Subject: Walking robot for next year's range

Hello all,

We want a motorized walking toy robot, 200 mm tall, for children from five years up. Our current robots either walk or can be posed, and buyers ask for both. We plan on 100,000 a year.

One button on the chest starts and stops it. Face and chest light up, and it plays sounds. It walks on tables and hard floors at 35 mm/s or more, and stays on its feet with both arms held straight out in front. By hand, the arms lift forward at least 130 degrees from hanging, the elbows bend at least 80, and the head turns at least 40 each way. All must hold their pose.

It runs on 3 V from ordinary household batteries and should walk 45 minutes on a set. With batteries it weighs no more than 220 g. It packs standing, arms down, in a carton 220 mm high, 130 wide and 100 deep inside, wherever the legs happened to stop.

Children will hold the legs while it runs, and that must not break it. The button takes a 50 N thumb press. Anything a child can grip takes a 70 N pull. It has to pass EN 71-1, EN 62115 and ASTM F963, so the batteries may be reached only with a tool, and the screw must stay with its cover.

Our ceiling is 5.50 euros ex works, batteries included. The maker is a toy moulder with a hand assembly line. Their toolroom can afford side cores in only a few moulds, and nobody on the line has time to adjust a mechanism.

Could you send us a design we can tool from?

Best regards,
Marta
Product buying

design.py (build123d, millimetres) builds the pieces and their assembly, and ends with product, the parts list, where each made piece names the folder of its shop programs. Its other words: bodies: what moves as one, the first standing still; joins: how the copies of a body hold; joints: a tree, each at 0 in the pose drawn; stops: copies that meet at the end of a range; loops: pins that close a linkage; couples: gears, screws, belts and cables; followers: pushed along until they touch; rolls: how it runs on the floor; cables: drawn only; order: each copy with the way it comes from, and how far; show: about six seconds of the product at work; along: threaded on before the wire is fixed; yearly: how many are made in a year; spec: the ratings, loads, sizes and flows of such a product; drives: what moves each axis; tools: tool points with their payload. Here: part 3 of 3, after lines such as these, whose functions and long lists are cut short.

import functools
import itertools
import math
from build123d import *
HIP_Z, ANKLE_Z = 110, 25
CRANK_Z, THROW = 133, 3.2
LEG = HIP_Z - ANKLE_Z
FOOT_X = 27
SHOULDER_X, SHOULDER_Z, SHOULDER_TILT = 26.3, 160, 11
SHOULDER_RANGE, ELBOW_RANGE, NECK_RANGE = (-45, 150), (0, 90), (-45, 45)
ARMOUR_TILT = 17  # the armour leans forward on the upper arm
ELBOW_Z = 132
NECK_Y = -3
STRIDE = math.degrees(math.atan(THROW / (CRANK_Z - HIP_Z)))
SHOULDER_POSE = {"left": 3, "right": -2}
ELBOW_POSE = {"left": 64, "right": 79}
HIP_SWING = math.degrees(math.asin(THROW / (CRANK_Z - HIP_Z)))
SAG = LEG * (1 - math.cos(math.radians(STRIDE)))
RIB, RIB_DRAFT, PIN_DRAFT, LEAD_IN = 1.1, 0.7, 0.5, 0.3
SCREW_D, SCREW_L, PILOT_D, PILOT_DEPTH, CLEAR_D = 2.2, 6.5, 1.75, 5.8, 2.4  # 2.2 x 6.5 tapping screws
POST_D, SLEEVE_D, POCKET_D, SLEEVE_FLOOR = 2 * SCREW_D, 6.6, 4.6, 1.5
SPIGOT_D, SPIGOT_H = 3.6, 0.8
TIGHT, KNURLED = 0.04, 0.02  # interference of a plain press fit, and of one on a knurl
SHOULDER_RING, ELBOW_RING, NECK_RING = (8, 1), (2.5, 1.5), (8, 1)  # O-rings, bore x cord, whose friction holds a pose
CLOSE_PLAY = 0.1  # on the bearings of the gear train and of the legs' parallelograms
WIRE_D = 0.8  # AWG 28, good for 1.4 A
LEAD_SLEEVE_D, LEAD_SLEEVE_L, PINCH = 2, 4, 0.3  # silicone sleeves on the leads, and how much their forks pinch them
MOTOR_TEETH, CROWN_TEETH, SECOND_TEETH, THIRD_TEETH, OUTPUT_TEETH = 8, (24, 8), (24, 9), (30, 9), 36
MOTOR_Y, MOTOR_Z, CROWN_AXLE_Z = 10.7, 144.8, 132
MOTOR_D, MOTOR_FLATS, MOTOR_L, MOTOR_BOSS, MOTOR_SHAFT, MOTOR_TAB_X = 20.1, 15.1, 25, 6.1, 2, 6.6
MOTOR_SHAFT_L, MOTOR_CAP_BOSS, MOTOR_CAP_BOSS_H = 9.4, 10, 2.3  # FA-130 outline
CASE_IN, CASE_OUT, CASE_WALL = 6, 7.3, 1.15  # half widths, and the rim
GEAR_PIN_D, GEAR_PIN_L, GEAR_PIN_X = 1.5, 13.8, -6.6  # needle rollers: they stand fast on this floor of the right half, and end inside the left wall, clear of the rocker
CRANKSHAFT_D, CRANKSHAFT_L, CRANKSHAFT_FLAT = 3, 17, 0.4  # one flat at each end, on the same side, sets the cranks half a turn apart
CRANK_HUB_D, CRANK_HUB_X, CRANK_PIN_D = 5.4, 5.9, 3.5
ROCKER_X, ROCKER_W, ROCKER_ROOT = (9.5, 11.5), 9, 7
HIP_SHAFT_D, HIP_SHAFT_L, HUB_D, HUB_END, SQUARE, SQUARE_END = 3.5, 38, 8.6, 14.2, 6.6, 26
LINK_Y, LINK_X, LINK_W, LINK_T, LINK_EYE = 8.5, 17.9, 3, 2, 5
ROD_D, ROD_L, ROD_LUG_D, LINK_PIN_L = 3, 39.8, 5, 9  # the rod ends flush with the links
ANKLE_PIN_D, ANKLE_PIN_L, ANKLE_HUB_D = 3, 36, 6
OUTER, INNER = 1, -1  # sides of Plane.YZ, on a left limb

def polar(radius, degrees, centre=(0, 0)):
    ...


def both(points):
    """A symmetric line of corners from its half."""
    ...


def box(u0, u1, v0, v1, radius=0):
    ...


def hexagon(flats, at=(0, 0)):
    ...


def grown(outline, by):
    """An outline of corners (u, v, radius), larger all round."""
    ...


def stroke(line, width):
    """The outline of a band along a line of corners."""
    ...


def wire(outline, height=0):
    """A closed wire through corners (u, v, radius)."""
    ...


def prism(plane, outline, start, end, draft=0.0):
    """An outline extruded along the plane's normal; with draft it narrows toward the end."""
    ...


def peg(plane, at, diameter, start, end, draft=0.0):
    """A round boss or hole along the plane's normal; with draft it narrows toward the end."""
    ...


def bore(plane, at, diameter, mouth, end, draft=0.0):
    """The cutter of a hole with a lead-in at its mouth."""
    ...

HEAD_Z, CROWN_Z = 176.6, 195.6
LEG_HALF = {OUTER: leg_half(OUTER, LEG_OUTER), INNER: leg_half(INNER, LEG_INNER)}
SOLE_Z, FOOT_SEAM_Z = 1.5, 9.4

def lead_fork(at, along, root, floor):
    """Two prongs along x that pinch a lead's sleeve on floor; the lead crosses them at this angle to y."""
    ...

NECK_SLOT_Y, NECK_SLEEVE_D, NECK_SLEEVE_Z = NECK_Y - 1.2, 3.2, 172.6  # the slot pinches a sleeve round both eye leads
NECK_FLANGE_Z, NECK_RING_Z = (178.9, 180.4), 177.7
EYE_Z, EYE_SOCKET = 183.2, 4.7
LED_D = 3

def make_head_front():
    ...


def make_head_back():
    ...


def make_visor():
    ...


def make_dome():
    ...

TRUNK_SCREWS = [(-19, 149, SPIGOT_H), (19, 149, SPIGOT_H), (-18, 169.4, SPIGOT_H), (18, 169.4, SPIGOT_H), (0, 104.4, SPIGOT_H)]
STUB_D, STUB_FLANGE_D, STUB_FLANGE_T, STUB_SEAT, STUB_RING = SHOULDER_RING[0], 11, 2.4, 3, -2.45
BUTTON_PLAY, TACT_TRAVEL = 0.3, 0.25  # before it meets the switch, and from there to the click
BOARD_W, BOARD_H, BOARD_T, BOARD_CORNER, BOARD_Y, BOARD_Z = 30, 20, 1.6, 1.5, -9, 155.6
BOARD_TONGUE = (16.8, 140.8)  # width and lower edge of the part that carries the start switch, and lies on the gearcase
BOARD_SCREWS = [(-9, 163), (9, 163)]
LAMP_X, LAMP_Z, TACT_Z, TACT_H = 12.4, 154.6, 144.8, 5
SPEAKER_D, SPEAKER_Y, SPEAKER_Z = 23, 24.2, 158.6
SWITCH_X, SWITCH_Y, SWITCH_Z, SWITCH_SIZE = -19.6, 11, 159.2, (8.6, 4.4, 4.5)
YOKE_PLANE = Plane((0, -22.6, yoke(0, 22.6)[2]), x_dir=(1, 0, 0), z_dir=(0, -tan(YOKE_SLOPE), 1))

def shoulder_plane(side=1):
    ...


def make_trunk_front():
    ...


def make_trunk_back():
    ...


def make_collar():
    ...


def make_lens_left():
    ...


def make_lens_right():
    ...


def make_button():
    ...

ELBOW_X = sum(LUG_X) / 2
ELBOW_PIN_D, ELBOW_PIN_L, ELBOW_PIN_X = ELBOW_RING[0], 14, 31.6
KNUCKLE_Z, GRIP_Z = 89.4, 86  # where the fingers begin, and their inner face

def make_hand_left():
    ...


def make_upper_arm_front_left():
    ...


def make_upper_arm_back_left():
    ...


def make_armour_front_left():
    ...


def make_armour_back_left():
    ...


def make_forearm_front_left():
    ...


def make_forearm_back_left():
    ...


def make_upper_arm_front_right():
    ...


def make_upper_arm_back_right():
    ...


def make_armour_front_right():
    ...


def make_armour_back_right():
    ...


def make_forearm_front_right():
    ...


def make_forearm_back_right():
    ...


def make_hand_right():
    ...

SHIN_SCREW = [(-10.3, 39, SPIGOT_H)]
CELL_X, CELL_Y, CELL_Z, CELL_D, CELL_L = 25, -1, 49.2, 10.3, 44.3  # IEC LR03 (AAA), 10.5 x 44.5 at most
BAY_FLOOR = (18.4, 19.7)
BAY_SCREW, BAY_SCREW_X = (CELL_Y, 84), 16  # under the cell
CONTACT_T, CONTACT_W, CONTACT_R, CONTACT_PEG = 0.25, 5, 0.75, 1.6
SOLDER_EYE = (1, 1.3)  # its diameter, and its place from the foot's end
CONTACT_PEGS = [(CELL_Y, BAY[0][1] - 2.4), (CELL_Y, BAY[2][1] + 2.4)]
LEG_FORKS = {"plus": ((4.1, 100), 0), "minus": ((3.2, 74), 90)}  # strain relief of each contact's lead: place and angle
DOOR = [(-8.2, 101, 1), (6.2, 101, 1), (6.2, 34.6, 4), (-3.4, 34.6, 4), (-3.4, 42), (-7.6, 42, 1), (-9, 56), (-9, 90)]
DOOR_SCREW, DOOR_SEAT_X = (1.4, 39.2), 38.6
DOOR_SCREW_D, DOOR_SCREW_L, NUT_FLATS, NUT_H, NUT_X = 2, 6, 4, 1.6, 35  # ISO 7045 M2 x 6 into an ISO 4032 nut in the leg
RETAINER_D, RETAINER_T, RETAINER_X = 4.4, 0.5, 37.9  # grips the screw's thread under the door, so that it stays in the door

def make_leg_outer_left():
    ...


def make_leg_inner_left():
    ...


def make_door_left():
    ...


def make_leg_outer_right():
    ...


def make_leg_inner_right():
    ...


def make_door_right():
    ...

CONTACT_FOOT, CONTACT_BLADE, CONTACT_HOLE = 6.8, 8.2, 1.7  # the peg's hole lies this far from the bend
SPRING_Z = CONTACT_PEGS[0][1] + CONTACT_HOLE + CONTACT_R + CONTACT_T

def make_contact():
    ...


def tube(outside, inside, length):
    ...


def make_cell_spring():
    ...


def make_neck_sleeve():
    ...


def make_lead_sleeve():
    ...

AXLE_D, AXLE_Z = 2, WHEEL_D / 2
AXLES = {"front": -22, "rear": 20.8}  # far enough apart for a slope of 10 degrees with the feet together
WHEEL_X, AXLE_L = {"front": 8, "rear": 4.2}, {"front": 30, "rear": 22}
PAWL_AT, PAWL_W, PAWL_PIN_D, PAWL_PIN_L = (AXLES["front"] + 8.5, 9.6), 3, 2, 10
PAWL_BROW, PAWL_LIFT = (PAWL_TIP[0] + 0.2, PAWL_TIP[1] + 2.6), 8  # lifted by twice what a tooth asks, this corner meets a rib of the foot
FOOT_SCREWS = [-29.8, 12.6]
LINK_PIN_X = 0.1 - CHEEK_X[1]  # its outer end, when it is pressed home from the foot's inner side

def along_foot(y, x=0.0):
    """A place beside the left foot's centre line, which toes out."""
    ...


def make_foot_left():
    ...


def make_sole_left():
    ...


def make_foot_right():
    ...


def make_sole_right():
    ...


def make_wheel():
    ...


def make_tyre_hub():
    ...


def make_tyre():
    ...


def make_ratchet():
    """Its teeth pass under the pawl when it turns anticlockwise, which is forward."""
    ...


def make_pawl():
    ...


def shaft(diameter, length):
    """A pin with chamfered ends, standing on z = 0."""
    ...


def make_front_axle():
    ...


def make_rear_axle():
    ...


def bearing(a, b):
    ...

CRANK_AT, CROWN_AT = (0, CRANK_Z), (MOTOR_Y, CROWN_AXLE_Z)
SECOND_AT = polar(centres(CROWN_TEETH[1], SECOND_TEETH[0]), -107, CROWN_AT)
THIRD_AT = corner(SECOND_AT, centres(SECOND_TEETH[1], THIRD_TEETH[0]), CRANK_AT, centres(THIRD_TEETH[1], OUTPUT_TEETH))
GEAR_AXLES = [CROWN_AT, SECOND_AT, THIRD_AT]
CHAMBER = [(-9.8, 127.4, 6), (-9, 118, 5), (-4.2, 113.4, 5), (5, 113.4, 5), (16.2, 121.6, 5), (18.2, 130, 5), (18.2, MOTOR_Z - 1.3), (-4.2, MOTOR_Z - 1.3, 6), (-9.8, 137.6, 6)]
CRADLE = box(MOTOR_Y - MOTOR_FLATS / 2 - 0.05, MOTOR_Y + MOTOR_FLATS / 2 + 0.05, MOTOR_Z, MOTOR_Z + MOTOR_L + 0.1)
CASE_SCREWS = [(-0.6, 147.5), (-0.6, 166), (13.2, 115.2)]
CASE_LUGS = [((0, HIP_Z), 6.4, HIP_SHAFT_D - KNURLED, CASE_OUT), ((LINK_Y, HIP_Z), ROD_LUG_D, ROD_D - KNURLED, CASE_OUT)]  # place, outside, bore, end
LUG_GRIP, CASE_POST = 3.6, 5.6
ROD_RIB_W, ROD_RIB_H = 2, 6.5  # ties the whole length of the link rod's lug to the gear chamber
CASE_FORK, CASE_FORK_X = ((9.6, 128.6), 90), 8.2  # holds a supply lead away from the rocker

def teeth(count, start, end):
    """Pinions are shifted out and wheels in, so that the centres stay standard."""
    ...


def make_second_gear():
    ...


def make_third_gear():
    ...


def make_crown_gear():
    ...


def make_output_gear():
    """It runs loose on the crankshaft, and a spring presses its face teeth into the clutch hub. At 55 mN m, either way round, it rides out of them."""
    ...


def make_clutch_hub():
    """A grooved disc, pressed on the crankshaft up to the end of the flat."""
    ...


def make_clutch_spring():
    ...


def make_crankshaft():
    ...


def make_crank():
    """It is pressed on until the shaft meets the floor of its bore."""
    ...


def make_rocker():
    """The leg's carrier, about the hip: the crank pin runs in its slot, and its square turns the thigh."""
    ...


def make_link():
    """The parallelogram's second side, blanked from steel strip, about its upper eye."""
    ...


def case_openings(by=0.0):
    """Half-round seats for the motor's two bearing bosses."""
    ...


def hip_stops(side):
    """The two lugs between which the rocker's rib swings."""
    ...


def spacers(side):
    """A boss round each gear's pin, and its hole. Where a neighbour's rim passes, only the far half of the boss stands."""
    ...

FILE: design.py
def case_half(side):
    boss = SLEEVE_FLOOR if side > 0 else CASE_POST
    (post_y, low), (_, high), _ = CASE_SCREWS
    roof, wall = MOTOR_Z - CASE_WALL / 2, CRADLE[0][0] - CASE_WALL / 2
    ties = [box(post_y - 1.5, wall, roof, low + 1.5), *(stroke([at, polar(3.2, way, at)], 3) for at, way in zip(CASE_SCREWS[1:], (0, 127)))]
    spine = [(post_y - 4, roof), (wall, roof), (wall, high), (post_y - 1, high)]  # stiffens the motor's cradle
    shelf = box(BOARD_Y + 0.05, post_y - 1.2, MOTOR_Z - CASE_WALL - 0.1, MOTOR_Z - 0.2)  # backs the board behind the start switch
    rod_rib = box(LINK_Y - ROD_RIB_W / 2, LINK_Y + ROD_RIB_W / 2, HIP_Z, HIP_Z + ROD_RIB_H)
    bosses, pin_holes = spacers(side)
    with BuildPart() as case:
        add([prism(Plane.YZ, grown(o, CASE_WALL), 0, side * CASE_OUT, RIB_DRAFT) for o in (CHAMBER, CRADLE)])
        add(prism(Plane.YZ, [(-2, HIP_Z), (LINK_Y + 1.6, HIP_Z - 0.6), (CASE_SCREWS[2][0] + 1.4, CASE_SCREWS[2][1]), (12, 119), (-4, 114)], 0, side * SLEEVE_FLOOR))
        add([peg(Plane.YZ, at, d, 0, side * end, RIB_DRAFT) for at, d, _, end in CASE_LUGS] + hip_stops(side))
        add(prism(Plane.YZ, rod_rib, 0, side * CASE_OUT, RIB_DRAFT))
        add([peg(Plane.YZ, at, 4.4, 0, side * boss, RIB_DRAFT) for at in CASE_SCREWS] + [prism(Plane.YZ, o, 0, side * boss, RIB_DRAFT) for o in ties])
        add([prism(Plane.YZ, spine, 0, side * RIB, RIB_DRAFT), prism(Plane.YZ, shelf, 0, side * CASE_OUT, RIB_DRAFT)])
        add(lead_fork(*CASE_FORK, side * CASE_IN, side * CASE_FORK_X))
        add([prism(Plane.YZ, CHAMBER, -side, side * CASE_IN, RIB_DRAFT), prism(Plane.YZ, grown(CRADLE, 0.08), -side * 0.01, side * 10, RIB_DRAFT), *case_openings()], mode=Mode.SUBTRACT)
        add(prism(Plane.YZ, box(MOTOR_Y - 1.4, MOTOR_Y + 1.4, CRADLE[2][1] - 1, CRADLE[2][1] + 3), 0, side * 9, -RIB_DRAFT), mode=Mode.SUBTRACT)  # clears the motor's terminal
        add(bosses)
        add(pin_holes, mode=Mode.SUBTRACT)
        add([bore(Plane.YZ, at, d, side * end, -side) for at, _, d, end in CASE_LUGS] + [peg(Plane.YZ, CRANK_AT, CRANK_HUB_D + CLOSE_PLAY, -10, 10)], mode=Mode.SUBTRACT)
        add([peg(Plane.YZ, at, d + 0.25, 0, side * (end - LUG_GRIP), RIB_DRAFT) for at, _, d, end in CASE_LUGS], mode=Mode.SUBTRACT)
        add([bore(Plane.YZ, at, CLEAR_D if side > 0 else PILOT_D, 0, side * PILOT_DEPTH, RIB_DRAFT) for at in CASE_SCREWS], mode=Mode.SUBTRACT)
    return case.part


def make_gearcase_left():
    return case_half(1)


def make_gearcase_right():
    return case_half(-1)


# ---------------------------------------------------------------- board and bought parts
BOARD_LEADS = {"switch return": -12.8, "switch": -10.6, "supply plus": -7.7, "speaker plus": -5.5, "motor plus": -3.3, "eye plus": -1.1, "eye minus": 1.1, "motor minus": 3.3, "speaker minus": 5.5, "supply minus": 7.7}
LEAD_ROW, LEAD_HOLE, LED_PITCH, LED_HOLE, LED_LEAD = 3.9, 0.8, 2.54, 0.9, 4


def board_outline():
    right, top, tongue, low = BOARD_W / 2, BOARD_H / 2, BOARD_TONGUE[0] / 2, BOARD_TONGUE[1] - BOARD_Z
    return wire([(x, y, BOARD_CORNER) for x, y in both([(tongue, low), (tongue, -top), (right, -top), (right, top)])])


def make_board():
    with BuildPart() as board:
        with BuildSketch():
            add(Face(board_outline()))
            with Locations(*[(x, z - BOARD_Z) for x, z in BOARD_SCREWS]):
                Circle(CLEAR_D / 2, mode=Mode.SUBTRACT)
            with Locations(*[(s * LAMP_X, LAMP_Z - BOARD_Z + t * LED_PITCH / 2) for s in (1, -1) for t in (1, -1)]):
                Circle(LED_HOLE / 2, mode=Mode.SUBTRACT)
            with Locations(*[(x, LEAD_ROW) for x in BOARD_LEADS.values()]):
                Circle(LEAD_HOLE / 2, mode=Mode.SUBTRACT)
        extrude(amount=BOARD_T)
    return board.part


def revolved(*profile):
    with BuildPart() as part:
        with BuildSketch(Plane.XZ):
            Polygon(*profile, align=None)
        revolve(axis=Axis.Z)
    return part.part


def make_screw():
    with BuildPart() as screw:
        add(revolved((0, -SCREW_L), (0.2, -SCREW_L), (SCREW_D / 2, 1.76 - SCREW_L), (SCREW_D / 2, 0), (2.1, 0), (2.1, 1.06), (1.4, 1.83), (0, 1.83)))
        with Locations((0, 0, 1.83)), PolarLocations(0, 2, angular_range=180):
            Box(2.2, 0.5, 1.8, mode=Mode.SUBTRACT)
    return screw.part


def make_door_screw():
    radius = DOOR_SCREW_D / 2
    with BuildPart() as screw:
        add(revolved((0, -DOOR_SCREW_L), (radius - 0.24, -DOOR_SCREW_L), (radius, 0.24 - DOOR_SCREW_L), (radius, 0), (2, 0), (2, 0.7), (1.2, 1.6), (0, 1.6)))
        with Locations((0, 0, 1.6)), PolarLocations(0, 2, angular_range=180):
            Box(2, 0.5, 1.8, mode=Mode.SUBTRACT)
    return screw.part


def make_door_nut():
    with BuildPart() as nut:
        add(prism(Plane.XY, hexagon(NUT_FLATS), 0, NUT_H))
        add(revolved((0, 0), (2, 0), (2.4, 0.3), (2.4, NUT_H - 0.3), (2, NUT_H), (0, NUT_H)), mode=Mode.INTERSECT)
        Hole(DOOR_SCREW_D / 2)
    return nut.part


def make_door_washer():
    return tube(RETAINER_D, DOOR_SCREW_D, RETAINER_T)


def make_cell():
    r = CELL_D / 2
    return revolved((0, 0), (r - 0.4, 0), (r, 0.5), (r, CELL_L - 1.7), (r - 0.4, CELL_L - 1.2), (1.85, CELL_L - 1.2), (1.85, CELL_L), (0, CELL_L))


def make_led():
    with BuildPart() as led:
        add([peg(Plane.XY, (0, 0), 3.8, 0, 1), peg(Plane.XY, (0, 0), LED_D, 1, 5.16)])
        fillet(led.edges().group_by(Axis.Z)[-1], 1.4)
        with Locations((-LED_PITCH / 2, 0, -LED_LEAD / 2), (LED_PITCH / 2, 0, -LED_LEAD / 2)):
            Box(0.5, 0.5, LED_LEAD)
    return led.part


def make_motor():
    with BuildPart() as motor:
        for inset, top, length in ((0, 0, MOTOR_L - 5), (1, 5 - MOTOR_L, 5)):  # can, end cap
            with BuildSketch(Plane.XY.offset(top)):
                Circle((MOTOR_D - inset) / 2)
                Rectangle(MOTOR_D + 1, MOTOR_FLATS - inset, mode=Mode.INTERSECT)
            extrude(amount=-length)
        fillet(motor.faces().sort_by(Axis.Z)[-1].edges(), 0.9)
        add([peg(Plane.XY, (0, 0), MOTOR_BOSS, 0, 1.6), peg(Plane.XY, (0, 0), MOTOR_CAP_BOSS, -MOTOR_L, -MOTOR_L - MOTOR_CAP_BOSS_H)])
        add(peg(Plane.XY, (0, 0), MOTOR_SHAFT + 0.04, -2.6, 2), mode=Mode.SUBTRACT)
        with Locations((-MOTOR_TAB_X, 0, -MOTOR_L - 1.5), (MOTOR_TAB_X, 0, -MOTOR_L - 1.5)):
            Box(0.4, 2, 3)  # terminals
    return motor.part


def make_motor_shaft():
    return revolved((0, -2.5), (MOTOR_SHAFT / 2, -2.5), (MOTOR_SHAFT / 2, MOTOR_SHAFT_L - 0.2), (MOTOR_SHAFT / 2 - 0.2, MOTOR_SHAFT_L), (0, MOTOR_SHAFT_L))


def make_pinion():
    with BuildPart() as pinion:
        add(teeth(MOTOR_TEETH, 3.4, 8.4))
        Hole((MOTOR_SHAFT - TIGHT) / 2)
    return pinion.part


def make_speaker():
    r = SPEAKER_D / 2
    with BuildPart() as speaker:
        add(revolved((0, -4), (5.5, -4), (5.5, -2.5), (r - 2.6, -2.5), (r - 1.6, -1), (r, -1), (r, 0), (r - 1.6, 0), (r - 1.6, -0.4), (3.6, -1.3), (1.5, -0.6), (0, -0.6)))
        with Locations((0, -7, -2.7)):
            Box(4.4, 1.8, 0.8)  # terminals
    return speaker.part


def make_tact_switch():
    with BuildPart() as body:
        Box(6, 6, 3.5, align=(Align.CENTER, Align.CENTER, Align.MIN))
        with Locations((0, -2.25, 0.15), (0, 2.25, 0.15)):
            Box(9, 0.7, 0.3)  # terminals
        add(peg(Plane.XY, (0, 0), 3.7, 2.7 - TACT_TRAVEL, 4), mode=Mode.SUBTRACT)
    return body.part


def make_tact_plunger():
    return revolved((0, 2.7), (1.75, 2.7), (1.75, TACT_H - 0.15), (1.6, TACT_H), (0, TACT_H))


def make_slide_switch():
    long, wide, high = SWITCH_SIZE
    with BuildPart() as body:
        Box(long, wide, high, align=(Align.CENTER, Align.CENTER, Align.MAX))
        Box(4, 1.7, 2, mode=Mode.SUBTRACT)
        with Locations(*[(x, 0, -high - 1.5) for x in (-2, 0, 2)]):
            Box(0.6, 0.4, 3)  # terminals
    return body.part


def make_slide_lever():
    with BuildPart() as lever:
        with Locations((-1, 0, -0.95)):
            Box(2, 1.5, 4.95, align=(Align.CENTER, Align.CENTER, Align.MIN))
    return lever.part


def o_ring(bore_d, cord):
    with BuildPart() as ring:
        Torus((bore_d + cord) / 2, cord / 2)
    return ring.part


def make_shoulder_ring():
    return o_ring(*SHOULDER_RING)


def make_elbow_ring():
    return o_ring(*ELBOW_RING)


def make_neck_ring():
    return o_ring(*NECK_RING)


def make_gear_pin():
    return shaft(GEAR_PIN_D, GEAR_PIN_L)


def make_hip_shaft():
    return shaft(HIP_SHAFT_D, HIP_SHAFT_L)


def make_link_rod():
    return shaft(ROD_D, ROD_L)


def make_link_pin():
    return shaft(ROD_D, LINK_PIN_L)


def make_ankle_pin():
    return shaft(ANKLE_PIN_D, ANKLE_PIN_L)


def make_elbow_pin():
    return shaft(ELBOW_PIN_D, ELBOW_PIN_L)


# ---------------------------------------------------------------- where the links stand
def swing(at, axis, degrees):
    return Pos(*at) * Location((0, 0, 0), axis, degrees) * Pos(*(-v for v in at))


SIDES = {"left": 1, "right": -1}
TRUNK_AT = Pos(0, 0, -SAG)


def shoulder_axis(side):
    """The way about which that arm swings forward."""
    return -math.cos(math.radians(SHOULDER_TILT)), 0, -SIDES[side] * math.sin(math.radians(SHOULDER_TILT))


def arm_at(side, lean=0):
    return TRUNK_AT * swing((SIDES[side] * SHOULDER_X, 0, SHOULDER_Z), shoulder_axis(side), SHOULDER_POSE[side] + lean)


def forearm_at(side):
    return arm_at(side) * swing((0, 0, ELBOW_Z), (-1, 0, 0), ELBOW_POSE[side])


def leg_at(side):
    return TRUNK_AT * swing((0, 0, HIP_Z), (1, 0, 0), SIDES[side] * STRIDE)


def foot_at(side):
    return Pos(SIDES[side] * FOOT_X, SIDES[side] * LEG * math.sin(math.radians(STRIDE)), 0)


def stand(side, at, up, along=None):
    """A place on the left side with its own z along up, or its twin on the right."""
    def handed(v):
        return Vector(SIDES[side] * v[0], v[1], v[2])
    return Plane(handed(at), x_dir=along and handed(along), z_dir=handed(up)).location


def across(at, turn=0.0, x=0.0):
    """A place on an axle along x, through at = (y, z)."""
    return Plane.YZ.location * Pos(*at, x) * Rot(0, 0, turn)


def meshed(at, count, mate_at, mate_count, mate_turn):
    """The turn at which a gear meshes with its mate."""
    way = bearing(mate_at, at)
    return way + 180 + 180 / count - (mate_turn - way) * mate_count / count


THIRD_TURN = meshed(THIRD_AT, THIRD_TEETH[1], CRANK_AT, OUTPUT_TEETH, 0)
SECOND_TURN = meshed(SECOND_AT, SECOND_TEETH[1], THIRD_AT, THIRD_TEETH[0], THIRD_TURN)
CROWN_TURN = meshed(CROWN_AT, CROWN_TEETH[1], SECOND_AT, SECOND_TEETH[0], SECOND_TURN)
PINION_TURN = (90 - CROWN_TURN) * CROWN_TEETH[0] / MOTOR_TEETH - 180 / MOTOR_TEETH
FACING = {"left": Rot(0, 0, 0), "right": Rot(0, 180, 0)}
MOTOR_AT = TRUNK_AT * Pos(0, MOTOR_Y, MOTOR_Z) * Rot(180, 0, 0)
BOARD_AT = TRUNK_AT * stand("left", (0, BOARD_Y, BOARD_Z), (0, -1, 0), (1, 0, 0))
TACT_AT = BOARD_AT * Pos(0, TACT_Z - BOARD_Z, BOARD_T)
EYE_AT = TRUNK_AT * stand("left", (0, NECK_Y - EYE_SOCKET + 1, EYE_Z), (0, -1, 0), (1, 0, 0))
NECK_SLEEVE_AT = TRUNK_AT * Pos(0, NECK_SLOT_Y + NECK_SLEEVE_D / 2, NECK_SLEEVE_Z)
SPEAKER_AT = TRUNK_AT * stand("left", (0, SPEAKER_Y, SPEAKER_Z), (0, 1, 0), (1, 0, 0))
SWITCH_AT = TRUNK_AT * stand("left", (SWITCH_X, SWITCH_Y, SWITCH_Z), (0, 1, 0), (0, 0, 1))


def on_foot(side, y, z, x=0.0):
    """A place on one of that foot's axles."""
    return foot_at(side) * across((y, z), 0, SIDES[side] * along_foot(y, x)[0])


def contact_at(side, pole):
    (y, z), way = {"minus": (CONTACT_PEGS[0], 1), "plus": (CONTACT_PEGS[1], -1)}[pole]
    return leg_at(side) * stand(side, (BAY_FLOOR[0] - CONTACT_T, y, z + way * CONTACT_HOLE), (1, 0, 0), (0, 0, way))


def sleeve_at(side, fork):
    """The front or lower end of a lead's sleeve, in the fork of that contact or of the gearcase."""
    place, x, (at, along) = (TRUNK_AT, CASE_FORK_X + LEAD_SLEEVE_D / 2, CASE_FORK) if fork == "case" else (leg_at(side), BAY_FLOOR[0] - LEAD_SLEEVE_D / 2, LEG_FORKS[fork])
    return place * stand(side, (x, *polar(-LEAD_SLEEVE_L / 2, along, at)), (0, *polar(1, along)))


def leg_screw_at(side, at, x):
    """x is that of the post's end."""
    return leg_at(side) * stand(side, (x + SLEEVE_FLOOR, *at[:2]), (1, 0, 0))


LEG_SCREWS = [(SHIN_SCREW[0], LEG_HALF[OUTER].out(SHIN_SCREW[0], SPIGOT_H)), (BAY_SCREW, BAY_SCREW_X), ((0, HIP_Z), SQUARE_END)]


if __name__ == "__main__":
    screw, led = make_screw(), make_led()
    assembly = Compound(children=[
        TRUNK_AT * make_trunk_front(),  # Trunk front-1
        TRUNK_AT * make_trunk_back(),  # Trunk back-1
        TRUNK_AT * YOKE_PLANE.location * make_collar(),  # Collar-1
        TRUNK_AT * make_lens_left(),  # Lens left-1
        TRUNK_AT * make_lens_right(),  # Lens right-1
        TRUNK_AT * make_button(),  # Button-1
        *[TRUNK_AT * stand("left", (x, seat + SLEEVE_FLOOR, z), (0, 1, 0)) * screw for x, z, seat in TRUNK_SCREWS],  # Trunk screw
        TRUNK_AT * make_head_front(),  # Head front-1
        TRUNK_AT * make_head_back(),  # Head back-1
        TRUNK_AT * make_visor(),  # Visor-1
        TRUNK_AT * make_dome(),  # Dome-1
        EYE_AT * led,  # Eye lamp-1
        BOARD_AT * make_board(),  # Board-1
        *[BOARD_AT * Pos(x, z - BOARD_Z) * Rot(180, 0, 0) * screw for x, z in BOARD_SCREWS],  # Board screw
        *[BOARD_AT * Pos(s * LAMP_X, LAMP_Z - BOARD_Z, BOARD_T) * Rot(0, 0, 90) * led for s in SIDES.values()],  # Chest lamp
        TACT_AT * make_tact_switch(),  # Start switch-1
        TACT_AT * make_tact_plunger(),  # Start plunger-1
        SWITCH_AT * make_slide_switch(),  # Power switch-1
        SWITCH_AT * make_slide_lever(),  # Power lever-1
        SPEAKER_AT * make_speaker(),  # Speaker-1
        TRUNK_AT * make_gearcase_left(),  # Gearcase left-1
        TRUNK_AT * make_gearcase_right(),  # Gearcase right-1
        *[TRUNK_AT * across(at, 0, SLEEVE_FLOOR) * screw for at in CASE_SCREWS],  # Case screw
        MOTOR_AT * make_motor(),  # Motor-1
        MOTOR_AT * make_motor_shaft(),  # Motor shaft-1
        MOTOR_AT * Rot(0, 0, PINION_TURN) * make_pinion(),  # Pinion-1
        TRUNK_AT * across(CROWN_AT, CROWN_TURN) * make_crown_gear(),  # Crown gear-1
        TRUNK_AT * across(SECOND_AT, SECOND_TURN) * make_second_gear(),  # Second gear-1
        TRUNK_AT * across(THIRD_AT, THIRD_TURN) * make_third_gear(),  # Third gear-1
        *[TRUNK_AT * across(at, 0, GEAR_PIN_X) * make_gear_pin() for at in GEAR_AXLES],  # Gear pin
        TRUNK_AT * across(CRANK_AT) * make_output_gear(),  # Output gear-1
        TRUNK_AT * across(CRANK_AT, 180) * make_clutch_hub(),  # Clutch hub-1
        TRUNK_AT * across(CRANK_AT, 0, -CRANK_HUB_X) * make_clutch_spring(),  # Clutch spring-1
        TRUNK_AT * across(CRANK_AT, 180, -CRANKSHAFT_L / 2) * make_crankshaft(),  # Crankshaft-1
        *[TRUNK_AT * across(CRANK_AT, 180) * FACING[side] * make_crank() for side in SIDES],  # Crank
        TRUNK_AT * across((0, HIP_Z), 0, -HIP_SHAFT_L / 2) * make_hip_shaft(),  # Hip shaft-1
        TRUNK_AT * across((LINK_Y, HIP_Z), 0, -ROD_L / 2) * make_link_rod(),  # Link rod-1
        *[leg_at(side) * across((0, HIP_Z)) * FACING[side] * make_rocker() for side in SIDES],  # Rocker
        *[TRUNK_AT * across((LINK_Y, HIP_Z), s * STRIDE, s * LINK_X) * FACING[side] * make_link() for side, s in SIDES.items()],  # Link
        arm_at("left") * make_upper_arm_front_left(),  # Upper arm front left-1
        arm_at("left") * make_upper_arm_back_left(),  # Upper arm back left-1
        arm_at("left", ARMOUR_TILT) * make_armour_front_left(),  # Armour front left-1
        arm_at("left", ARMOUR_TILT) * make_armour_back_left(),  # Armour back left-1
        forearm_at("left") * make_forearm_front_left(),  # Forearm front left-1
        forearm_at("left") * make_forearm_back_left(),  # Forearm back left-1
        forearm_at("left") * make_hand_left(),  # Hand left-1
        arm_at("right") * make_upper_arm_front_right(),  # Upper arm front right-1
        arm_at("right") * make_upper_arm_back_right(),  # Upper arm back right-1
        arm_at("right", ARMOUR_TILT) * make_armour_front_right(),  # Armour front right-1
        arm_at("right", ARMOUR_TILT) * make_armour_back_right(),  # Armour back right-1
        forearm_at("right") * make_forearm_front_right(),  # Forearm front right-1
        forearm_at("right") * make_forearm_back_right(),  # Forearm back right-1
        forearm_at("right") * make_hand_right(),  # Hand right-1
        *[arm_at(side) * across((0, ELBOW_Z), 0, s * ELBOW_PIN_X) * FACING[side] * make_elbow_pin() for side, s in SIDES.items()],  # Elbow pin
        *[arm_at(side) * across((0, ELBOW_Z), 0, s * ELBOW_X) * make_elbow_ring() for side, s in SIDES.items()],  # Elbow ring
        *[TRUNK_AT * shoulder_plane(s).location * Pos(0, 0, STUB_RING) * make_shoulder_ring() for s in SIDES.values()],  # Shoulder ring
        TRUNK_AT * Pos(0, NECK_Y, NECK_RING_Z) * make_neck_ring(),  # Neck ring-1
        leg_at("left") * make_leg_inner_left(),  # Leg inner left-1
        leg_at("left") * make_leg_outer_left(),  # Leg outer left-1
        leg_at("left") * make_door_left(),  # Door left-1
        leg_at("right") * make_leg_inner_right(),  # Leg inner right-1
        leg_at("right") * make_leg_outer_right(),  # Leg outer right-1
        leg_at("right") * make_door_right(),  # Door right-1
        *[leg_screw_at(side, at, x) * screw for side in SIDES for at, x in LEG_SCREWS],  # Leg screw
        *[leg_screw_at(side, DOOR_SCREW, DOOR_SEAT_X) * make_door_screw() for side in SIDES],  # Door screw
        *[leg_at(side) * stand(side, (NUT_X, *DOOR_SCREW), (1, 0, 0), (0, 1, 0)) * make_door_nut() for side in SIDES],  # Door nut
        *[leg_at(side) * stand(side, (RETAINER_X, *DOOR_SCREW), (1, 0, 0)) * make_door_washer() for side in SIDES],  # Door washer
        *[leg_at(side) * Pos(s * CELL_X, CELL_Y, CELL_Z) * make_cell() for side, s in SIDES.items()],  # Cell
        *[contact_at(side, pole) * make_contact() for side in SIDES for pole in ("plus", "minus")],  # Contact
        *[leg_at(side) * Pos(s * CELL_X, CELL_Y, SPRING_Z) * make_cell_spring() for side, s in SIDES.items()],  # Cell spring
        *[sleeve_at(side, fork) * make_lead_sleeve() for side in SIDES for fork in ("plus", "minus", "case")],  # Lead sleeve
        NECK_SLEEVE_AT * make_neck_sleeve(),  # Neck sleeve-1
        foot_at("left") * make_foot_left(),  # Foot left-1
        foot_at("left") * make_sole_left(),  # Sole left-1
        foot_at("right") * make_foot_right(),  # Foot right-1
        foot_at("right") * make_sole_right(),  # Sole right-1
        *[foot_at(side) * stand(side, (*along_foot(y), FOOT_SEAM_Z - SPIGOT_H - SLEEVE_FLOOR), (0, 0, -1)) * screw for side in SIDES for y in FOOT_SCREWS],  # Foot screw
        *[foot_at(side) * across((0, ANKLE_Z), 0, -ANKLE_PIN_L / 2) * make_ankle_pin() for side in SIDES],  # Ankle pin
        *[foot_at(side) * across((LINK_Y, ANKLE_Z), 0, s * LINK_PIN_X) * FACING[side] * make_link_pin() for side, s in SIDES.items()],  # Link pin
        *[on_foot(side, AXLES["front"], AXLE_Z) * Pos(0, 0, -AXLE_L["front"] / 2) * make_front_axle() for side in SIDES],  # Front axle
        *[on_foot(side, AXLES["rear"], AXLE_Z) * Pos(0, 0, -AXLE_L["rear"] / 2) * make_rear_axle() for side in SIDES],  # Rear axle
        *[on_foot(side, AXLES["front"], AXLE_Z, s * WHEEL_X["front"]) * make_tyre_hub() for side in SIDES for s in (1, -1)],  # Tyre hub
        *[on_foot(side, AXLES["front"], AXLE_Z, s * WHEEL_X["front"]) * make_tyre() for side in SIDES for s in (1, -1)],  # Tyre
        *[on_foot(side, AXLES["rear"], AXLE_Z, s * WHEEL_X["rear"]) * make_wheel() for side in SIDES for s in (1, -1)],  # Wheel
        *[on_foot(side, AXLES["front"], AXLE_Z) * make_ratchet() for side in SIDES],  # Ratchet
        *[on_foot(side, *PAWL_AT) * make_pawl() for side in SIDES],  # Pawl
    ])


# ---------------------------------------------------------------- the product
def xyz(v):
    return [round(c, 4) for c in v]


def spot(place, *at):
    return xyz((place * Pos(*at)).position)


def way(place, *along):
    return xyz((place * Pos(*along)).position - place.position)


def copies(name, first, last):
    return [f"{name}-{k}" for k in range(first, last + 1)]


def own(side, name, count=1):
    """That side's copies of a piece that both sides share."""
    return copies(name, 1 + count * (side == "right"), count * (1 + (side == "right")))


def put(names, come_from, travel):
    return {"put": [names] if isinstance(names, str) else names, "from": xyz(come_from), "travel": travel}


def group(name, first, *steps):
    return {"group": name, "steps": [{"put": [first]}, *steps]}


def hinge(name, on, moves, at, axis, **more):
    return {"name": name, "type": "hinge", "on": on, "moves": moves, "at": at, "axis": xyz(axis), **more}


def lead(colour, start, *stops, end):
    """A hook-up wire through stops (body, place, point), or (body, place, point, way); start and end are the ways in which it leaves and arrives."""
    points = [Vector(spot(place, *at)) for _, place, at, *_ in stops]
    ways = [Vector(start), *(((b - a).normalized() + (c - b).normalized()) for a, b, c in zip(points, points[1:], points[2:])), Vector(end)]
    ways = [Vector(way(stop[1], *stop[3])) if stop[3:] else w for stop, w in zip(stops, ways)]
    return {"d": WIRE_D, "finish": f"{colour} plastic", "through": [[stop[0], xyz(p), xyz(w.normalized())] for stop, p, w in zip(stops, points, ways)]}


def in_trunk(s, *points):
    return [("trunk", TRUNK_AT, (s * x, y, z)) for x, y, z in points]


def in_leg(side, *points):
    return [(f"{side} leg", leg_at(side), (SIDES[side] * x, y, z)) for x, y, z in points]


def pad(name):
    return "trunk", BOARD_AT, (BOARD_LEADS[name], LEAD_ROW, 0)


def eye_of(side, pole):
    return f"{side} leg", contact_at(side, pole), (SOLDER_EYE[1] - CONTACT_FOOT, 0, -WIRE_D / 2)


def in_sleeve(side, fork, sense=1):
    return [("trunk" if fork == "case" else f"{side} leg", sleeve_at(side, fork), (0, 0, z), (0, 0, sense)) for z in (0, LEAD_SLEEVE_L)[::sense]]


X, Y, Z = Vector(1, 0, 0), Vector(0, 1, 0), Vector(0, 0, 1)
POLES = {"plus": (-1, "red"), "minus": (1, "black")}
FINISH = {"white": "white plastic", "grey": "#555b60 plastic", "silver": "#a9a9b8 plastic", "black": "#2e2e32 plastic", "natural": "#f1ede0 plastic", "orange": "#f2621a clear plastic", "red": "#ee3a14 clear plastic"}
MOULDED = [
    ("ABS", "white", ["Trunk front", "Trunk back", "Head front", "Head back",
                      *(f"{name} {side}" for side in SIDES for name in ("Upper arm front", "Upper arm back", "Armour front", "Armour back", "Forearm front", "Forearm back", "Leg inner", "Leg outer", "Door"))]),
    ("ABS", "grey", [f"{name} {side}" for side in SIDES for name in ("Foot", "Sole")]),
    ("ABS", "silver", ["Collar", "Button"]),
    ("ABS", "black", ["Wheel", "Tyre hub"]),
    ("PVC", "black", ["Hand left", "Hand right"]),
    ("TPE", "black", ["Tyre"]),
    ("PC", "orange", ["Visor", "Lens left", "Lens right"]),
    ("PC", "red", ["Dome"]),
    ("acetal (POM)", "natural", ["Crown gear", "Third gear", "Clutch hub", "Crank", "Ratchet"]),
    ("PA6", "natural", ["Gearcase left", "Gearcase right", "Second gear", "Output gear", "Pawl"]),
    ("PA6-GF30", "white", ["Rocker"]),
]
MOTOR = "small brushed DC motor 130, 3 V, 12000 rpm"
TACT = "tactile switch 6 x 6 x 5, surface mount, 1.6 N"
SLIDE = "slide switch SPDT, 8.6 x 4.4, 2 mm travel, lever 4, 0.1 A 12 V"


def made(name, material, finish, **more):
    return {name: {"folder": name.lower().replace(" ", "_"), "material": material, "finish": finish, **more}}


pieces = {
    **{k: v for material, colour, names in MOULDED for name in names for k, v in made(name, material, FINISH[colour]).items()},
    **{k: v for name in ("Crankshaft", "Link pin", "Front axle", "Rear axle") for k, v in made(name, "cold-heading steel C10C", "steel").items()},

    **{k: v for name in ("Hip shaft", "Link rod") for k, v in made(name, "bolt steel 23MnB4", "steel").items()},  # hardened, as they bear a hand's force on a foot
    **made("Link", "cold-rolled steel DC01", "zinc steel"),
    **made("Contact", "phosphor bronze", "nickel"),
    **made("Cell spring", "spring steel", "nickel"),
    **made("Clutch spring", "spring steel", "steel"),
    **made("Board", "FR4", "green"),
    **{f"{name} screw": {"bought": f"TAPPING {SCREW_D}x{SCREW_L}"} for name in ("Trunk", "Board", "Case", "Leg", "Foot")},
    "Door screw": {"bought": f"ISO7045 M{DOOR_SCREW_D}x{DOOR_SCREW_L}"},
    "Door nut": {"bought": f"ISO4032 M{DOOR_SCREW_D}"},
    "Door washer": {"bought": f"retaining washer for M{DOOR_SCREW_D} screws, nylon, {RETAINER_D} x {RETAINER_T}", "material": "PA6", "finish": FINISH["natural"], "grams": 0.01,
                    "threads": [{"male": False, "d": DOOR_SCREW_D, "pitch": 0.4, "from": [0, 0, 0], "to": [0, 0, RETAINER_T]}]},
    **{name: {"bought": f"ISO2338 {d}x{length}"} for name, d, length in (("Ankle pin", ANKLE_PIN_D, ANKLE_PIN_L), ("Elbow pin", ELBOW_PIN_D, ELBOW_PIN_L))},
    "Gear pin": {"bought": f"needle roller DIN 5402-3, {GEAR_PIN_D} x {GEAR_PIN_L}, length h13", "material": "bearing steel 100Cr6", "finish": "steel", "grams": 0.19},
    "Lead sleeve": {"bought": f"silicone sleeving {WIRE_D} x {LEAD_SLEEVE_D}, cut to {LEAD_SLEEVE_L} mm", "material": "silicone", "finish": "black rubber", "grams": 0.01},
    "Neck sleeve": {"bought": f"silicone sleeving {2 * WIRE_D} x {NECK_SLEEVE_D}, cut to {LEAD_SLEEVE_L} mm", "material": "silicone", "finish": "black rubber", "grams": 0.03},
    **{f"{name} ring": {"bought": f"ORING {d}x{cord}"} for name, (d, cord) in (("Shoulder", SHOULDER_RING), ("Elbow", ELBOW_RING), ("Neck", NECK_RING))},
    "Cell": {"bought": "CELL AAA"},
    "Eye lamp": {"bought": "LED 3", "finish": "yellow clear plastic"},
    "Chest lamp": {"bought": "LED 3", "finish": "yellow clear plastic"},
    "Motor": {"bought": MOTOR, "material": "steel", "finish": "zinc steel", "grams": 16.6},
    "Motor shaft": {"bought": MOTOR, "material": "steel", "finish": "steel", "grams": 0.27},
    "Pinion": {"bought": "motor pinion, acetal, module 0.5, 8 teeth, for a 2 mm shaft", "material": "acetal (POM)", "finish": FINISH["natural"], "grams": 0.08},
    "Speaker": {"bought": "speaker 23 mm, 8 ohm, 0.5 W", "material": "steel", "finish": "black plastic", "grams": 2.5},
    "Start switch": {"bought": TACT, "material": "PA6", "finish": "black plastic", "grams": 0.2},
    "Start plunger": {"bought": TACT, "material": "PA6", "finish": "black plastic", "grams": 0.03},
    "Power switch": {"bought": SLIDE, "material": "steel", "finish": "steel", "grams": 0.4},
    "Power lever": {"bought": SLIDE, "material": "PA6", "finish": "black plastic", "grams": 0.02},
}

bodies = {
    "trunk": ["Trunk front-1"],
    "head": ["Head front-1", "Head back-1", "Visor-1", "Dome-1", "Eye lamp-1"],
    "button": ["Button-1"], "plunger": ["Start plunger-1"], "lever": ["Power lever-1"],
    "rotor": ["Motor shaft-1", "Pinion-1"],
    "crown": ["Crown gear-1"], "second": ["Second gear-1"], "third": ["Third gear-1"],
    "crank": ["Crankshaft-1", "Clutch hub-1", "Output gear-1", "Clutch spring-1", "Crank-1", "Crank-2"],  # under overload the gear slips on the shaft
}
joins = [
    *([name, "Trunk front-1", "glue"] for name in ("Collar-1", "Lens left-1", "Lens right-1")),
    *([name, "Trunk back-1", "glue"] for name in ("Speaker-1", "Power switch-1")),
    *([name, "Board-1", "solder"] for name in ("Chest lamp-1", "Chest lamp-2", "Start switch-1")),
    *([name, "Head front-1", "glue"] for name in ("Head back-1", "Visor-1", "Dome-1")),
    ["Neck sleeve-1", "Trunk front-1", "clamp"],  # the soft sleeve gives, and not the slot
    ["Eye lamp-1", "Visor-1", "glue"], ["Pinion-1", "Motor shaft-1", "press"],
    *([name, "Gearcase right-1", "press"] for name in copies("Gear pin", 1, len(GEAR_AXLES))),
    *([name, "Crankshaft-1", "press"] for name in ("Clutch hub-1", "Crank-1", "Crank-2")),
    *([name, f"Gearcase {side}-1", "press"] for name in ("Hip shaft-1", "Link rod-1") for side in SIDES),
]
joints = [
    hinge("walk", "trunk", "crank", spot(TRUNK_AT, 0, *CRANK_AT), X),
    *(hinge(name, "trunk", name, spot(TRUNK_AT, 0, *at), X) for name, at in zip(("crown", "second", "third"), GEAR_AXLES)),
    hinge("motor", "trunk", "rotor", spot(MOTOR_AT, 0, 0, 0), Z),
    hinge("neck", "trunk", "head", spot(TRUNK_AT, 0, NECK_Y, HEAD_Z + 0.8), Z, range=list(NECK_RANGE), holds_by=["Neck ring-1", "Head back-1"]),
    {"name": "start", "type": "slide", "on": "trunk", "moves": "button", "at": spot(TACT_AT, 0, 0, TACT_H), "axis": xyz(Y), "range": [0, BUTTON_PLAY + TACT_TRAVEL]},
    {"name": "plunger", "type": "slide", "on": "trunk", "moves": "plunger", "at": spot(TACT_AT, 0, 0, 3), "axis": xyz(Y), "range": [0, TACT_TRAVEL]},
    {"name": "power", "type": "slide", "on": "trunk", "moves": "lever", "at": spot(SWITCH_AT, -1, 0, 0), "axis": xyz(Z), "range": [0, 2], "holds_by": ["Power lever-1", "Power switch-1"]},
]
couples = [
    {"follows": "third", "drive": "walk", "ratio": -OUTPUT_TEETH / THIRD_TEETH[1], "between": ["Third gear-1", "Output gear-1"]},
    {"follows": "second", "drive": "third", "ratio": -THIRD_TEETH[0] / SECOND_TEETH[1], "between": ["Second gear-1", "Third gear-1"]},
    {"follows": "crown", "drive": "second", "ratio": -SECOND_TEETH[0] / CROWN_TEETH[1], "between": ["Crown gear-1", "Second gear-1"]},
    {"follows": "motor", "drive": "crown", "ratio": CROWN_TEETH[0] / MOTOR_TEETH, "between": ["Pinion-1", "Crown gear-1"]},
]
followers = [{"joint": "plunger", "between": ["Start plunger-1", "Button-1"], "toward": -1}]
stops = [{"joint": "neck", "at": a, "between": ["Head front-1", "Trunk front-1"]} for a in NECK_RANGE]
stops += [{"joint": "start", "at": BUTTON_PLAY + TACT_TRAVEL, "between": ["Button-1", "Start plunger-1"]}]
stops += [{"joint": "plunger", "at": TACT_TRAVEL, "between": ["Start plunger-1", "Start switch-1"]}]
loops, limb_groups, leg_steps, cell_steps = [], [], [], []

for side, s in SIDES.items():
    arm_front, arm_back, armour_front, armour_back, fore_front, fore_back, hand, inner, outer, door, foot, sole = (
        f"{name} {side}-1" for name in ("Upper arm front", "Upper arm back", "Armour front", "Armour back", "Forearm front", "Forearm back", "Hand", "Leg inner", "Leg outer", "Door", "Foot", "Sole"))
    elbow_pin, rocker, link, cell, spring, door_screw, ankle_pin, link_pin, ratchet, pawl, *axles = (
        own(side, name)[0] for name in ("Elbow pin", "Rocker", "Link", "Cell", "Cell spring", "Door screw", "Ankle pin", "Link pin", "Ratchet", "Pawl", "Front axle", "Rear axle"))
    shoulder_ring, elbow_ring, nut, washer = (own(side, name)[0] for name in ("Shoulder ring", "Elbow ring", "Door nut", "Door washer"))
    (plus, minus), hubs, tyres, wheels, foot_screws = (own(side, name, 2) for name in ("Contact", "Tyre hub", "Tyre", "Wheel", "Foot screw"))
    *leg_sleeves, case_sleeve = own(side, "Lead sleeve", 3)
    leg_screws = own(side, "Leg screw", len(LEG_SCREWS))
    bodies.update({
        f"{side} arm": [arm_front, arm_back, armour_front, armour_back, shoulder_ring],
        f"{side} forearm": [fore_front, fore_back, hand, elbow_pin, elbow_ring],
        f"{side} leg": [inner, outer, door, rocker, cell, plus, minus, spring, *leg_sleeves, door_screw, nut, washer, ankle_pin, *leg_screws],
        f"{side} link": [link],
        f"{side} foot": [foot, sole, link_pin, *foot_screws],
        f"{side} front wheels": [axles[0], ratchet, *hubs, *tyres],
        f"{side} rear wheels": [axles[1], *wheels],
        f"{side} pawl": [pawl],
    })
    joins += [[*pair, "glue"] for pair in ((arm_front, arm_back), (armour_front, armour_back), (armour_front, arm_front), (fore_front, fore_back), (hand, fore_front), (elbow_pin, fore_front))]
    joins += [[plus, outer, "press"], [minus, outer, "press"], [spring, minus, "solder"]]  # the pegs only place the contacts; the inner half's bosses keep them on
    joins += [*([sleeve, outer, "clamp"] for sleeve in leg_sleeves), [case_sleeve, f"Gearcase {side}-1", "clamp"]]  # the soft sleeve gives, and not the fork
    joins += [[*pair, "press"] for pair in ((nut, outer), (ankle_pin, inner), (link_pin, foot), (ratchet, axles[0]), *zip(tyres, hubs), *((hub, axles[0]) for hub in hubs), *((wheel, axles[1]) for wheel in wheels))]
    hip = [-HIP_SWING - s * STRIDE, HIP_SWING - s * STRIDE]
    joints += [
        hinge(f"{side} shoulder", "trunk", f"{side} arm", spot(TRUNK_AT, s * SHOULDER_X, 0, SHOULDER_Z), shoulder_axis(side),
              range=[a - SHOULDER_POSE[side] for a in SHOULDER_RANGE], holds_by=[shoulder_ring, "Trunk front-1"]),
        hinge(f"{side} elbow", f"{side} arm", f"{side} forearm", spot(arm_at(side), s * ELBOW_X, 0, ELBOW_Z), way(arm_at(side), -1, 0, 0),
              range=[a - ELBOW_POSE[side] for a in ELBOW_RANGE], holds_by=[elbow_ring, arm_front]),
        hinge(f"{side} hip", "trunk", f"{side} leg", spot(TRUNK_AT, s * ROCKER_X[0], 0, HIP_Z), X, range=hip),
        hinge(f"{side} link", "trunk", f"{side} link", spot(TRUNK_AT, s * (LINK_X + LINK_T / 2), LINK_Y, HIP_Z), X, range=hip),
        hinge(f"{side} ankle", f"{side} leg", f"{side} foot", spot(foot_at(side), 0, 0, ANKLE_Z), -X, range=hip),
        *(hinge(f"{side} {end} wheels", f"{side} foot", f"{side} {end} wheels", spot(on_foot(side, y, AXLE_Z), 0, 0, 0), X) for end, y in AXLES.items()),
        hinge(f"{side} pawl", f"{side} foot", f"{side} pawl", spot(on_foot(side, *PAWL_AT), 0, 0, 0), X, range=[-PAWL_LIFT, 0.5]),
    ]
    stops += [{"joint": f"{side} elbow", "at": a - ELBOW_POSE[side], "between": [half, arm]} for a, half, arm in zip(ELBOW_RANGE, (fore_back, fore_front), (arm_back, arm_front))]
    stops += [{"joint": f"{side} shoulder", "at": a - SHOULDER_POSE[side], "between": [arm_front, "Trunk back-1"]} for a in SHOULDER_RANGE]
    stops += [{"joint": f"{side} hip", "at": a, "between": [rocker, f"Gearcase {side}-1"]} for a in hip]
    stops += [{"joint": f"{side} pawl", "at": -PAWL_LIFT, "between": [pawl, foot]}]
    loops += [{"between": [f"{side} leg", "crank"], "type": "slot", "at": spot(TRUNK_AT, s * sum(ROCKER_X) / 2, -s * THROW, CRANK_Z), "axis": xyz(X), "along": way(leg_at(side), 0, 0, 1)},
              {"between": [f"{side} link", f"{side} foot"], "at": spot(foot_at(side), s * (LINK_X + LINK_T / 2 - FOOT_X), LINK_Y, ANKLE_Z), "axis": xyz(X)}]
    followers += [{"joint": f"{side} pawl", "between": [pawl, ratchet], "toward": 1}]
    fore_y, fore_z, armour_y = (Vector(way(place, *along)) for place, along in ((forearm_at(side), Y), (forearm_at(side), Z), (arm_at(side, ARMOUR_TILT), Y)))
    arm_y, leg_z = Vector(way(arm_at(side), *Y)), Vector(way(leg_at(side), *Z))
    limb_groups += [
        group(f"{side} elbow pin", elbow_pin, put(elbow_ring, way(arm_at(side), *X), 10)),
        group(f"{side} arm", arm_front, put(f"@{side} elbow pin", arm_y, 10), put(arm_back, arm_y, 15), {"put": [shoulder_ring], "in_place": "opened"},
              {"put": [fore_front], "path": [xyz(fore_y * -3.2), xyz(fore_z * -25)]}, put(hand, fore_y, 25), put(fore_back, fore_y, 25),
              put(armour_front, -armour_y, 16), put(armour_back, armour_y, 20)),
        *(group(f"{side} wheel {k + 1}", hub, put(tyre, X, 6)) for k, (hub, tyre) in enumerate(zip(hubs, tyres))),
        group(f"{side} front axle", axles[0], put(ratchet, X, 20), put(f"@{side} wheel 1", X * s, 12), put(f"@{side} wheel 2", X * -s, 12)),
        group(f"{side} rear axle", axles[1], put(wheels[0], X * s, 12), put(wheels[1], X * -s, 12)),
        group(f"{side} foot", sole, put(f"@{side} front axle", Z, 12), put(f"@{side} rear axle", Z, 12), put(pawl, Z, 8), put(foot, Z, 15), put(foot_screws, -Z, 15),
              put(link, Z, 14), put(link_pin, X * -s, 25)),
        group(f"{side} inner shell", inner, put(ankle_pin, X * s, 20)),
        group(f"{side} spring contact", minus, put(spring, leg_z, 6)),
        group(f"{side} leg shell", outer, put(nut, X * -s, 22), put(plus, X * -s, 14), put(f"@{side} spring contact", X * -s, 14), put(leg_sleeves, X * -s, 6)),
    ]
    leg_steps += [put(f"@{side} inner shell", X * s, 45), put(f"@{side} foot", X * s, 50), put(f"@{side} leg shell", X * s, 45), put(leg_screws, X * s, 35), put(case_sleeve, X * s, 4)]
    cell_steps += [put(cell, X * s, 25), put(washer, X * s, 10),
                   {"put": [door], "turn": {"at": spot(leg_at(side), s * 29.5, 0, DOOR[0][1]), "axis": way(leg_at(side), 0, -s, 0), "angle": 5}, "path": [xyz(leg_z * -1.3), xyz(X * s * 15)]},
                   put(door_screw, X * s, 14)]

# Each cell lead is soldered to its contact before that goes on its peg. The legs are built on the gearbox while it lies free, and the leads are
# drawn through the hips then. All other leads are soldered to their parts on the bench, and to the board from behind while the trunk lies open.
order = [
    *limb_groups,
    {"group": "motor", "steps": [{"put": ["Motor-1", "Motor shaft-1"]}, put("Pinion-1", -Z, 8)]},
    group("clutch", "Crankshaft-1", put("Clutch hub-1", X, 8), put("Output gear-1", -X, 18), put("Clutch spring-1", -X, 12)),
    group("chassis", "Gearcase right-1", put(copies("Gear pin", 1, len(GEAR_AXLES)), X, 16), *(put(bodies[name], X, 16) for name in ("crown", "second", "third")), put("@motor", X, 22),
          put("Crank-2", -X, 8), put("@clutch", X, 20), put("Gearcase left-1", X, 14), put(copies("Case screw", 1, 3), X, 14), put("Crank-1", X, 8),
          put("Hip shaft-1", X, 30), put("Link rod-1", X, 34), put("Rocker-1", X, 14), put("Rocker-2", -X, 14), *leg_steps),
    {"group": "board", "steps": [{"put": ["Board-1"]}, put(["Start switch-1", "Start plunger-1"], -Y, 6), put(["Chest lamp-1", "Chest lamp-2"], -Y, 6)]},
    group("back", "Trunk back-1", put("Speaker-1", -Y, 30), put(["Power switch-1", "Power lever-1"], -Y, 20)),
    group("face", "Head front-1", put("Visor-1", Y, 16), put("Eye lamp-1", Y, 12)),
    {"put": ["Trunk front-1"]},
    put("Collar-1", YOKE_PLANE.z_dir, 10), put(["Lens left-1", "Lens right-1"], Y, 30), put("Button-1", Y, 30), put("@board", Y, 25), put(copies("Board screw", 1, 2), Y, 22),
    put("Neck sleeve-1", Y, 8), put("@chassis", Y, 45), put("@left arm", Y, 15), put("@right arm", Y, 15), put("@back", Y, 25), put(copies("Trunk screw", 1, len(TRUNK_SCREWS)), Y, 35),
    {"put": ["Neck ring-1"], "in_place": "opened"}, put("@face", -Y, 15), put("Head back-1", Y, 15), put("Dome-1", Z, 8),
    *cell_steps,
]

# Electrics. One rail: 3 V from two AAA cells in series, one in each leg; 0.4 A walking, 0.7 A while the clutch slips, 1.3 A at the motor's start, and 0.25 A for the speaker.
#   right plus contact - board (red); left minus contact - board (black); right minus - left plus contact (blue, across the hips)
#   on the board, resettable fuse F1 (holds 1.1 A), MOSFET Q3, which blocks when the cells are put in backward, and MOSFET Q4 (4 A), which switches the rail
#   power switch: it only pulls Q4's gate to minus, with 30 uA, by the two switch leads (green)
#   U1 and the lamps hang on C4 (100 uF) behind Schottky diode D5, which fills it between the motor's pulses: U1 keeps 1.8 V down to about 1.1 V a cell
#   motor 130: MOSFET Q1 with flyback diode D4, by the motor leads; U1 pulses it at 500 Hz, 80% at most, to 60 turns of the crank a minute, which walks 41 mm a second
#   speaker 8 ohm: transistor Q2 through 3.3 ohm, by the speaker leads
#   eye lamp: output of U1 through 100 ohm, by the eye leads through the neck; the two chest lamps and the start switch are soldered on the board
#   U1 comes programmed: a press starts walk, lamps and sound, and a second press or 20 s ends them; the power switch cuts the whole rail
#   each cell lead is pinched in a sleeve before and behind the hip, and has slack between; the eye leads are pinched at the foot of the neck, and twist above it
INTO_THE_TRUNK, UP_THE_TRUNK = [(12, 6.3, 113.4), (9.2, 7.6, 118.4)], [(9.6, 9.6, 137.6), (11.6, 6.4, 144.6)]
BEHIND_THE_BAY, PAST_THE_PLUS = [(17.2, 1.1, 41.7), (16.2, 2.9, 46), (15.6, 3.6, 58)], [(15, 3.6, 88), (15, 4, 100)]
OVER_THE_PLUS = [(17, 8.4, 101), (16.4, 9.2, 103.8)]
cables = [
    lead("red", Y, eye_of("right", "plus"), *in_sleeve("right", "plus"), *in_leg("right", *OVER_THE_PLUS, (16.4, 6.9, 107.4), (15.6, 6.1, 110.8)), *in_trunk(-1, *INTO_THE_TRUNK), *in_sleeve("right", "case"),
         *in_trunk(-1, *UP_THE_TRUNK, (10, -1.6, 155)), pad("supply plus"), end=-Y),
    *(lead("green", X, ("trunk", SWITCH_AT, (pin, -0.2, -7)), *in_trunk(-1, (x, 3.6, 154), (x, 0.6, 146.4), (x, -4, 148), (x, -4.6, 156)), pad(name), end=-Y)  # with a loop, to lay the back beside the trunk
      for name, pin, x in (("switch return", 0, 14.4), ("switch", 2, 13.2))),
    lead("black", Y + Z, eye_of("left", "minus"), *in_leg("left", *BEHIND_THE_BAY), *in_sleeve("left", "minus"), *in_leg("left", *PAST_THE_PLUS, (16.4, 6, 108.6)),
         *in_trunk(1, *INTO_THE_TRUNK), *in_sleeve("left", "case"), *in_trunk(1, *UP_THE_TRUNK, (10, -1.6, 155)), pad("supply minus"), end=-Y),
    lead("blue", Y + Z, eye_of("right", "minus"), *in_leg("right", *BEHIND_THE_BAY), *in_sleeve("right", "minus"), *in_leg("right", *PAST_THE_PLUS, (15.4, 6, 106.4)),
         *in_trunk(-1, (12, 6.2, 109.5), (5, 5.1, 108.7), (-5, 5.1, 108.7), (-12, 6.2, 109.5)), *in_leg("left", (15.4, 6.8, 107.4), *OVER_THE_PLUS[::-1]), *in_sleeve("left", "plus", -1), eye_of("left", "plus"), end=-Y),
    *(lead(colour, -Y, *in_trunk(s, (MOTOR_TAB_X, MOTOR_Y - 1, MOTOR_Z + MOTOR_L + 2.1), (4.6, -0.4, 171.4), (3.3, -4.6, 164.6)), pad(f"motor {pole}"), end=-Y - Z / 4) for pole, (s, colour) in POLES.items()),
    *(lead("white", X * s, ("trunk", SPEAKER_AT, (s * 2.2, -7, -3.1)), *in_trunk(s, (9, 20, 164.6), (12, 14, 163.4), (11.4, 4, 162), (6.6, -3, 160.2)), pad(f"speaker {pole}"), end=-Y) for pole, (s, _) in POLES.items()),
    *(lead(colour, Y / 2 - Z, ("head", EYE_AT, (s * LED_PITCH / 2, 0, -LED_LEAD)), *in_trunk(s, (0.85, -2.1, 180)), *(("trunk", NECK_SLEEVE_AT, (s * WIRE_D / 2, 0, z), -Z) for z in (LEAD_SLEEVE_L, 0)),
           *in_trunk(s, (1.1, -4.8, 164)), pad(f"eye {pole}"), end=-Y - Z / 4)
      for pole, (s, colour) in POLES.items()),
]

product = {
    "name": "Motorized walking toy robot, 20 cm",
    "yearly": 100000,
    "pieces": pieces, "bodies": bodies, "joins": joins, "joints": joints, "stops": stops, "loops": loops, "couples": couples, "followers": followers,
    "rolls": {"along": [0, -1, 0], "wheels": [[f"{side} {end} wheels", *own(side, name, 2)] for side in SIDES for end, name in (("front", "Tyre"), ("rear", "Wheel"))]},
    "cables": cables,
    "order": order,
    # the motor gives 0.7 mN m at 9000 rpm through 120:1, of which 62% arrives; the clutch sets the peak, and walking takes a quarter of it
    "drives": [{"joint": "walk", "by": ["Motor-1", "Motor shaft-1"], "rated": 0.05, "peak": 0.055, "speed": 450}],
    "tools": [{"on": f"Hand {side}-1", "at": spot(forearm_at(side), s * 40, 3, GRIP_Z + 2), "payload_kg": 0} for side, s in SIDES.items()],
    "show": [
        {"move": {"left shoulder": 85, "left elbow": -45, "right shoulder": -25, "right elbow": -50, "neck": 35}, "seconds": 1.2},
        {"move": {"power": 2, "start": BUTTON_PLAY + TACT_TRAVEL}, "seconds": 0.3},
        {"light": True, "move": {"start": 0}, "seconds": 0.3},
        {"move": {"walk": 1080, "roll": 124}, "seconds": 3, "steady": True},
        {"move": {"left shoulder": 0, "left elbow": 0, "right shoulder": 110, "right elbow": 0, "neck": -25}, "seconds": 1.2},
    ],
    # the mass is an estimate for the toy with its cells; the loads are a hard press of a thumb, and the toy standards' pull on what a child can grip
    "spec": {"size": [None, None, 200], "grams": 215, "volts": 3,
             "loads": [{"on": "Button-1", "newtons": 50, "way": xyz(Y)}, {"on": "Head front-1", "newtons": 70, "way": xyz(Z)}]},
}
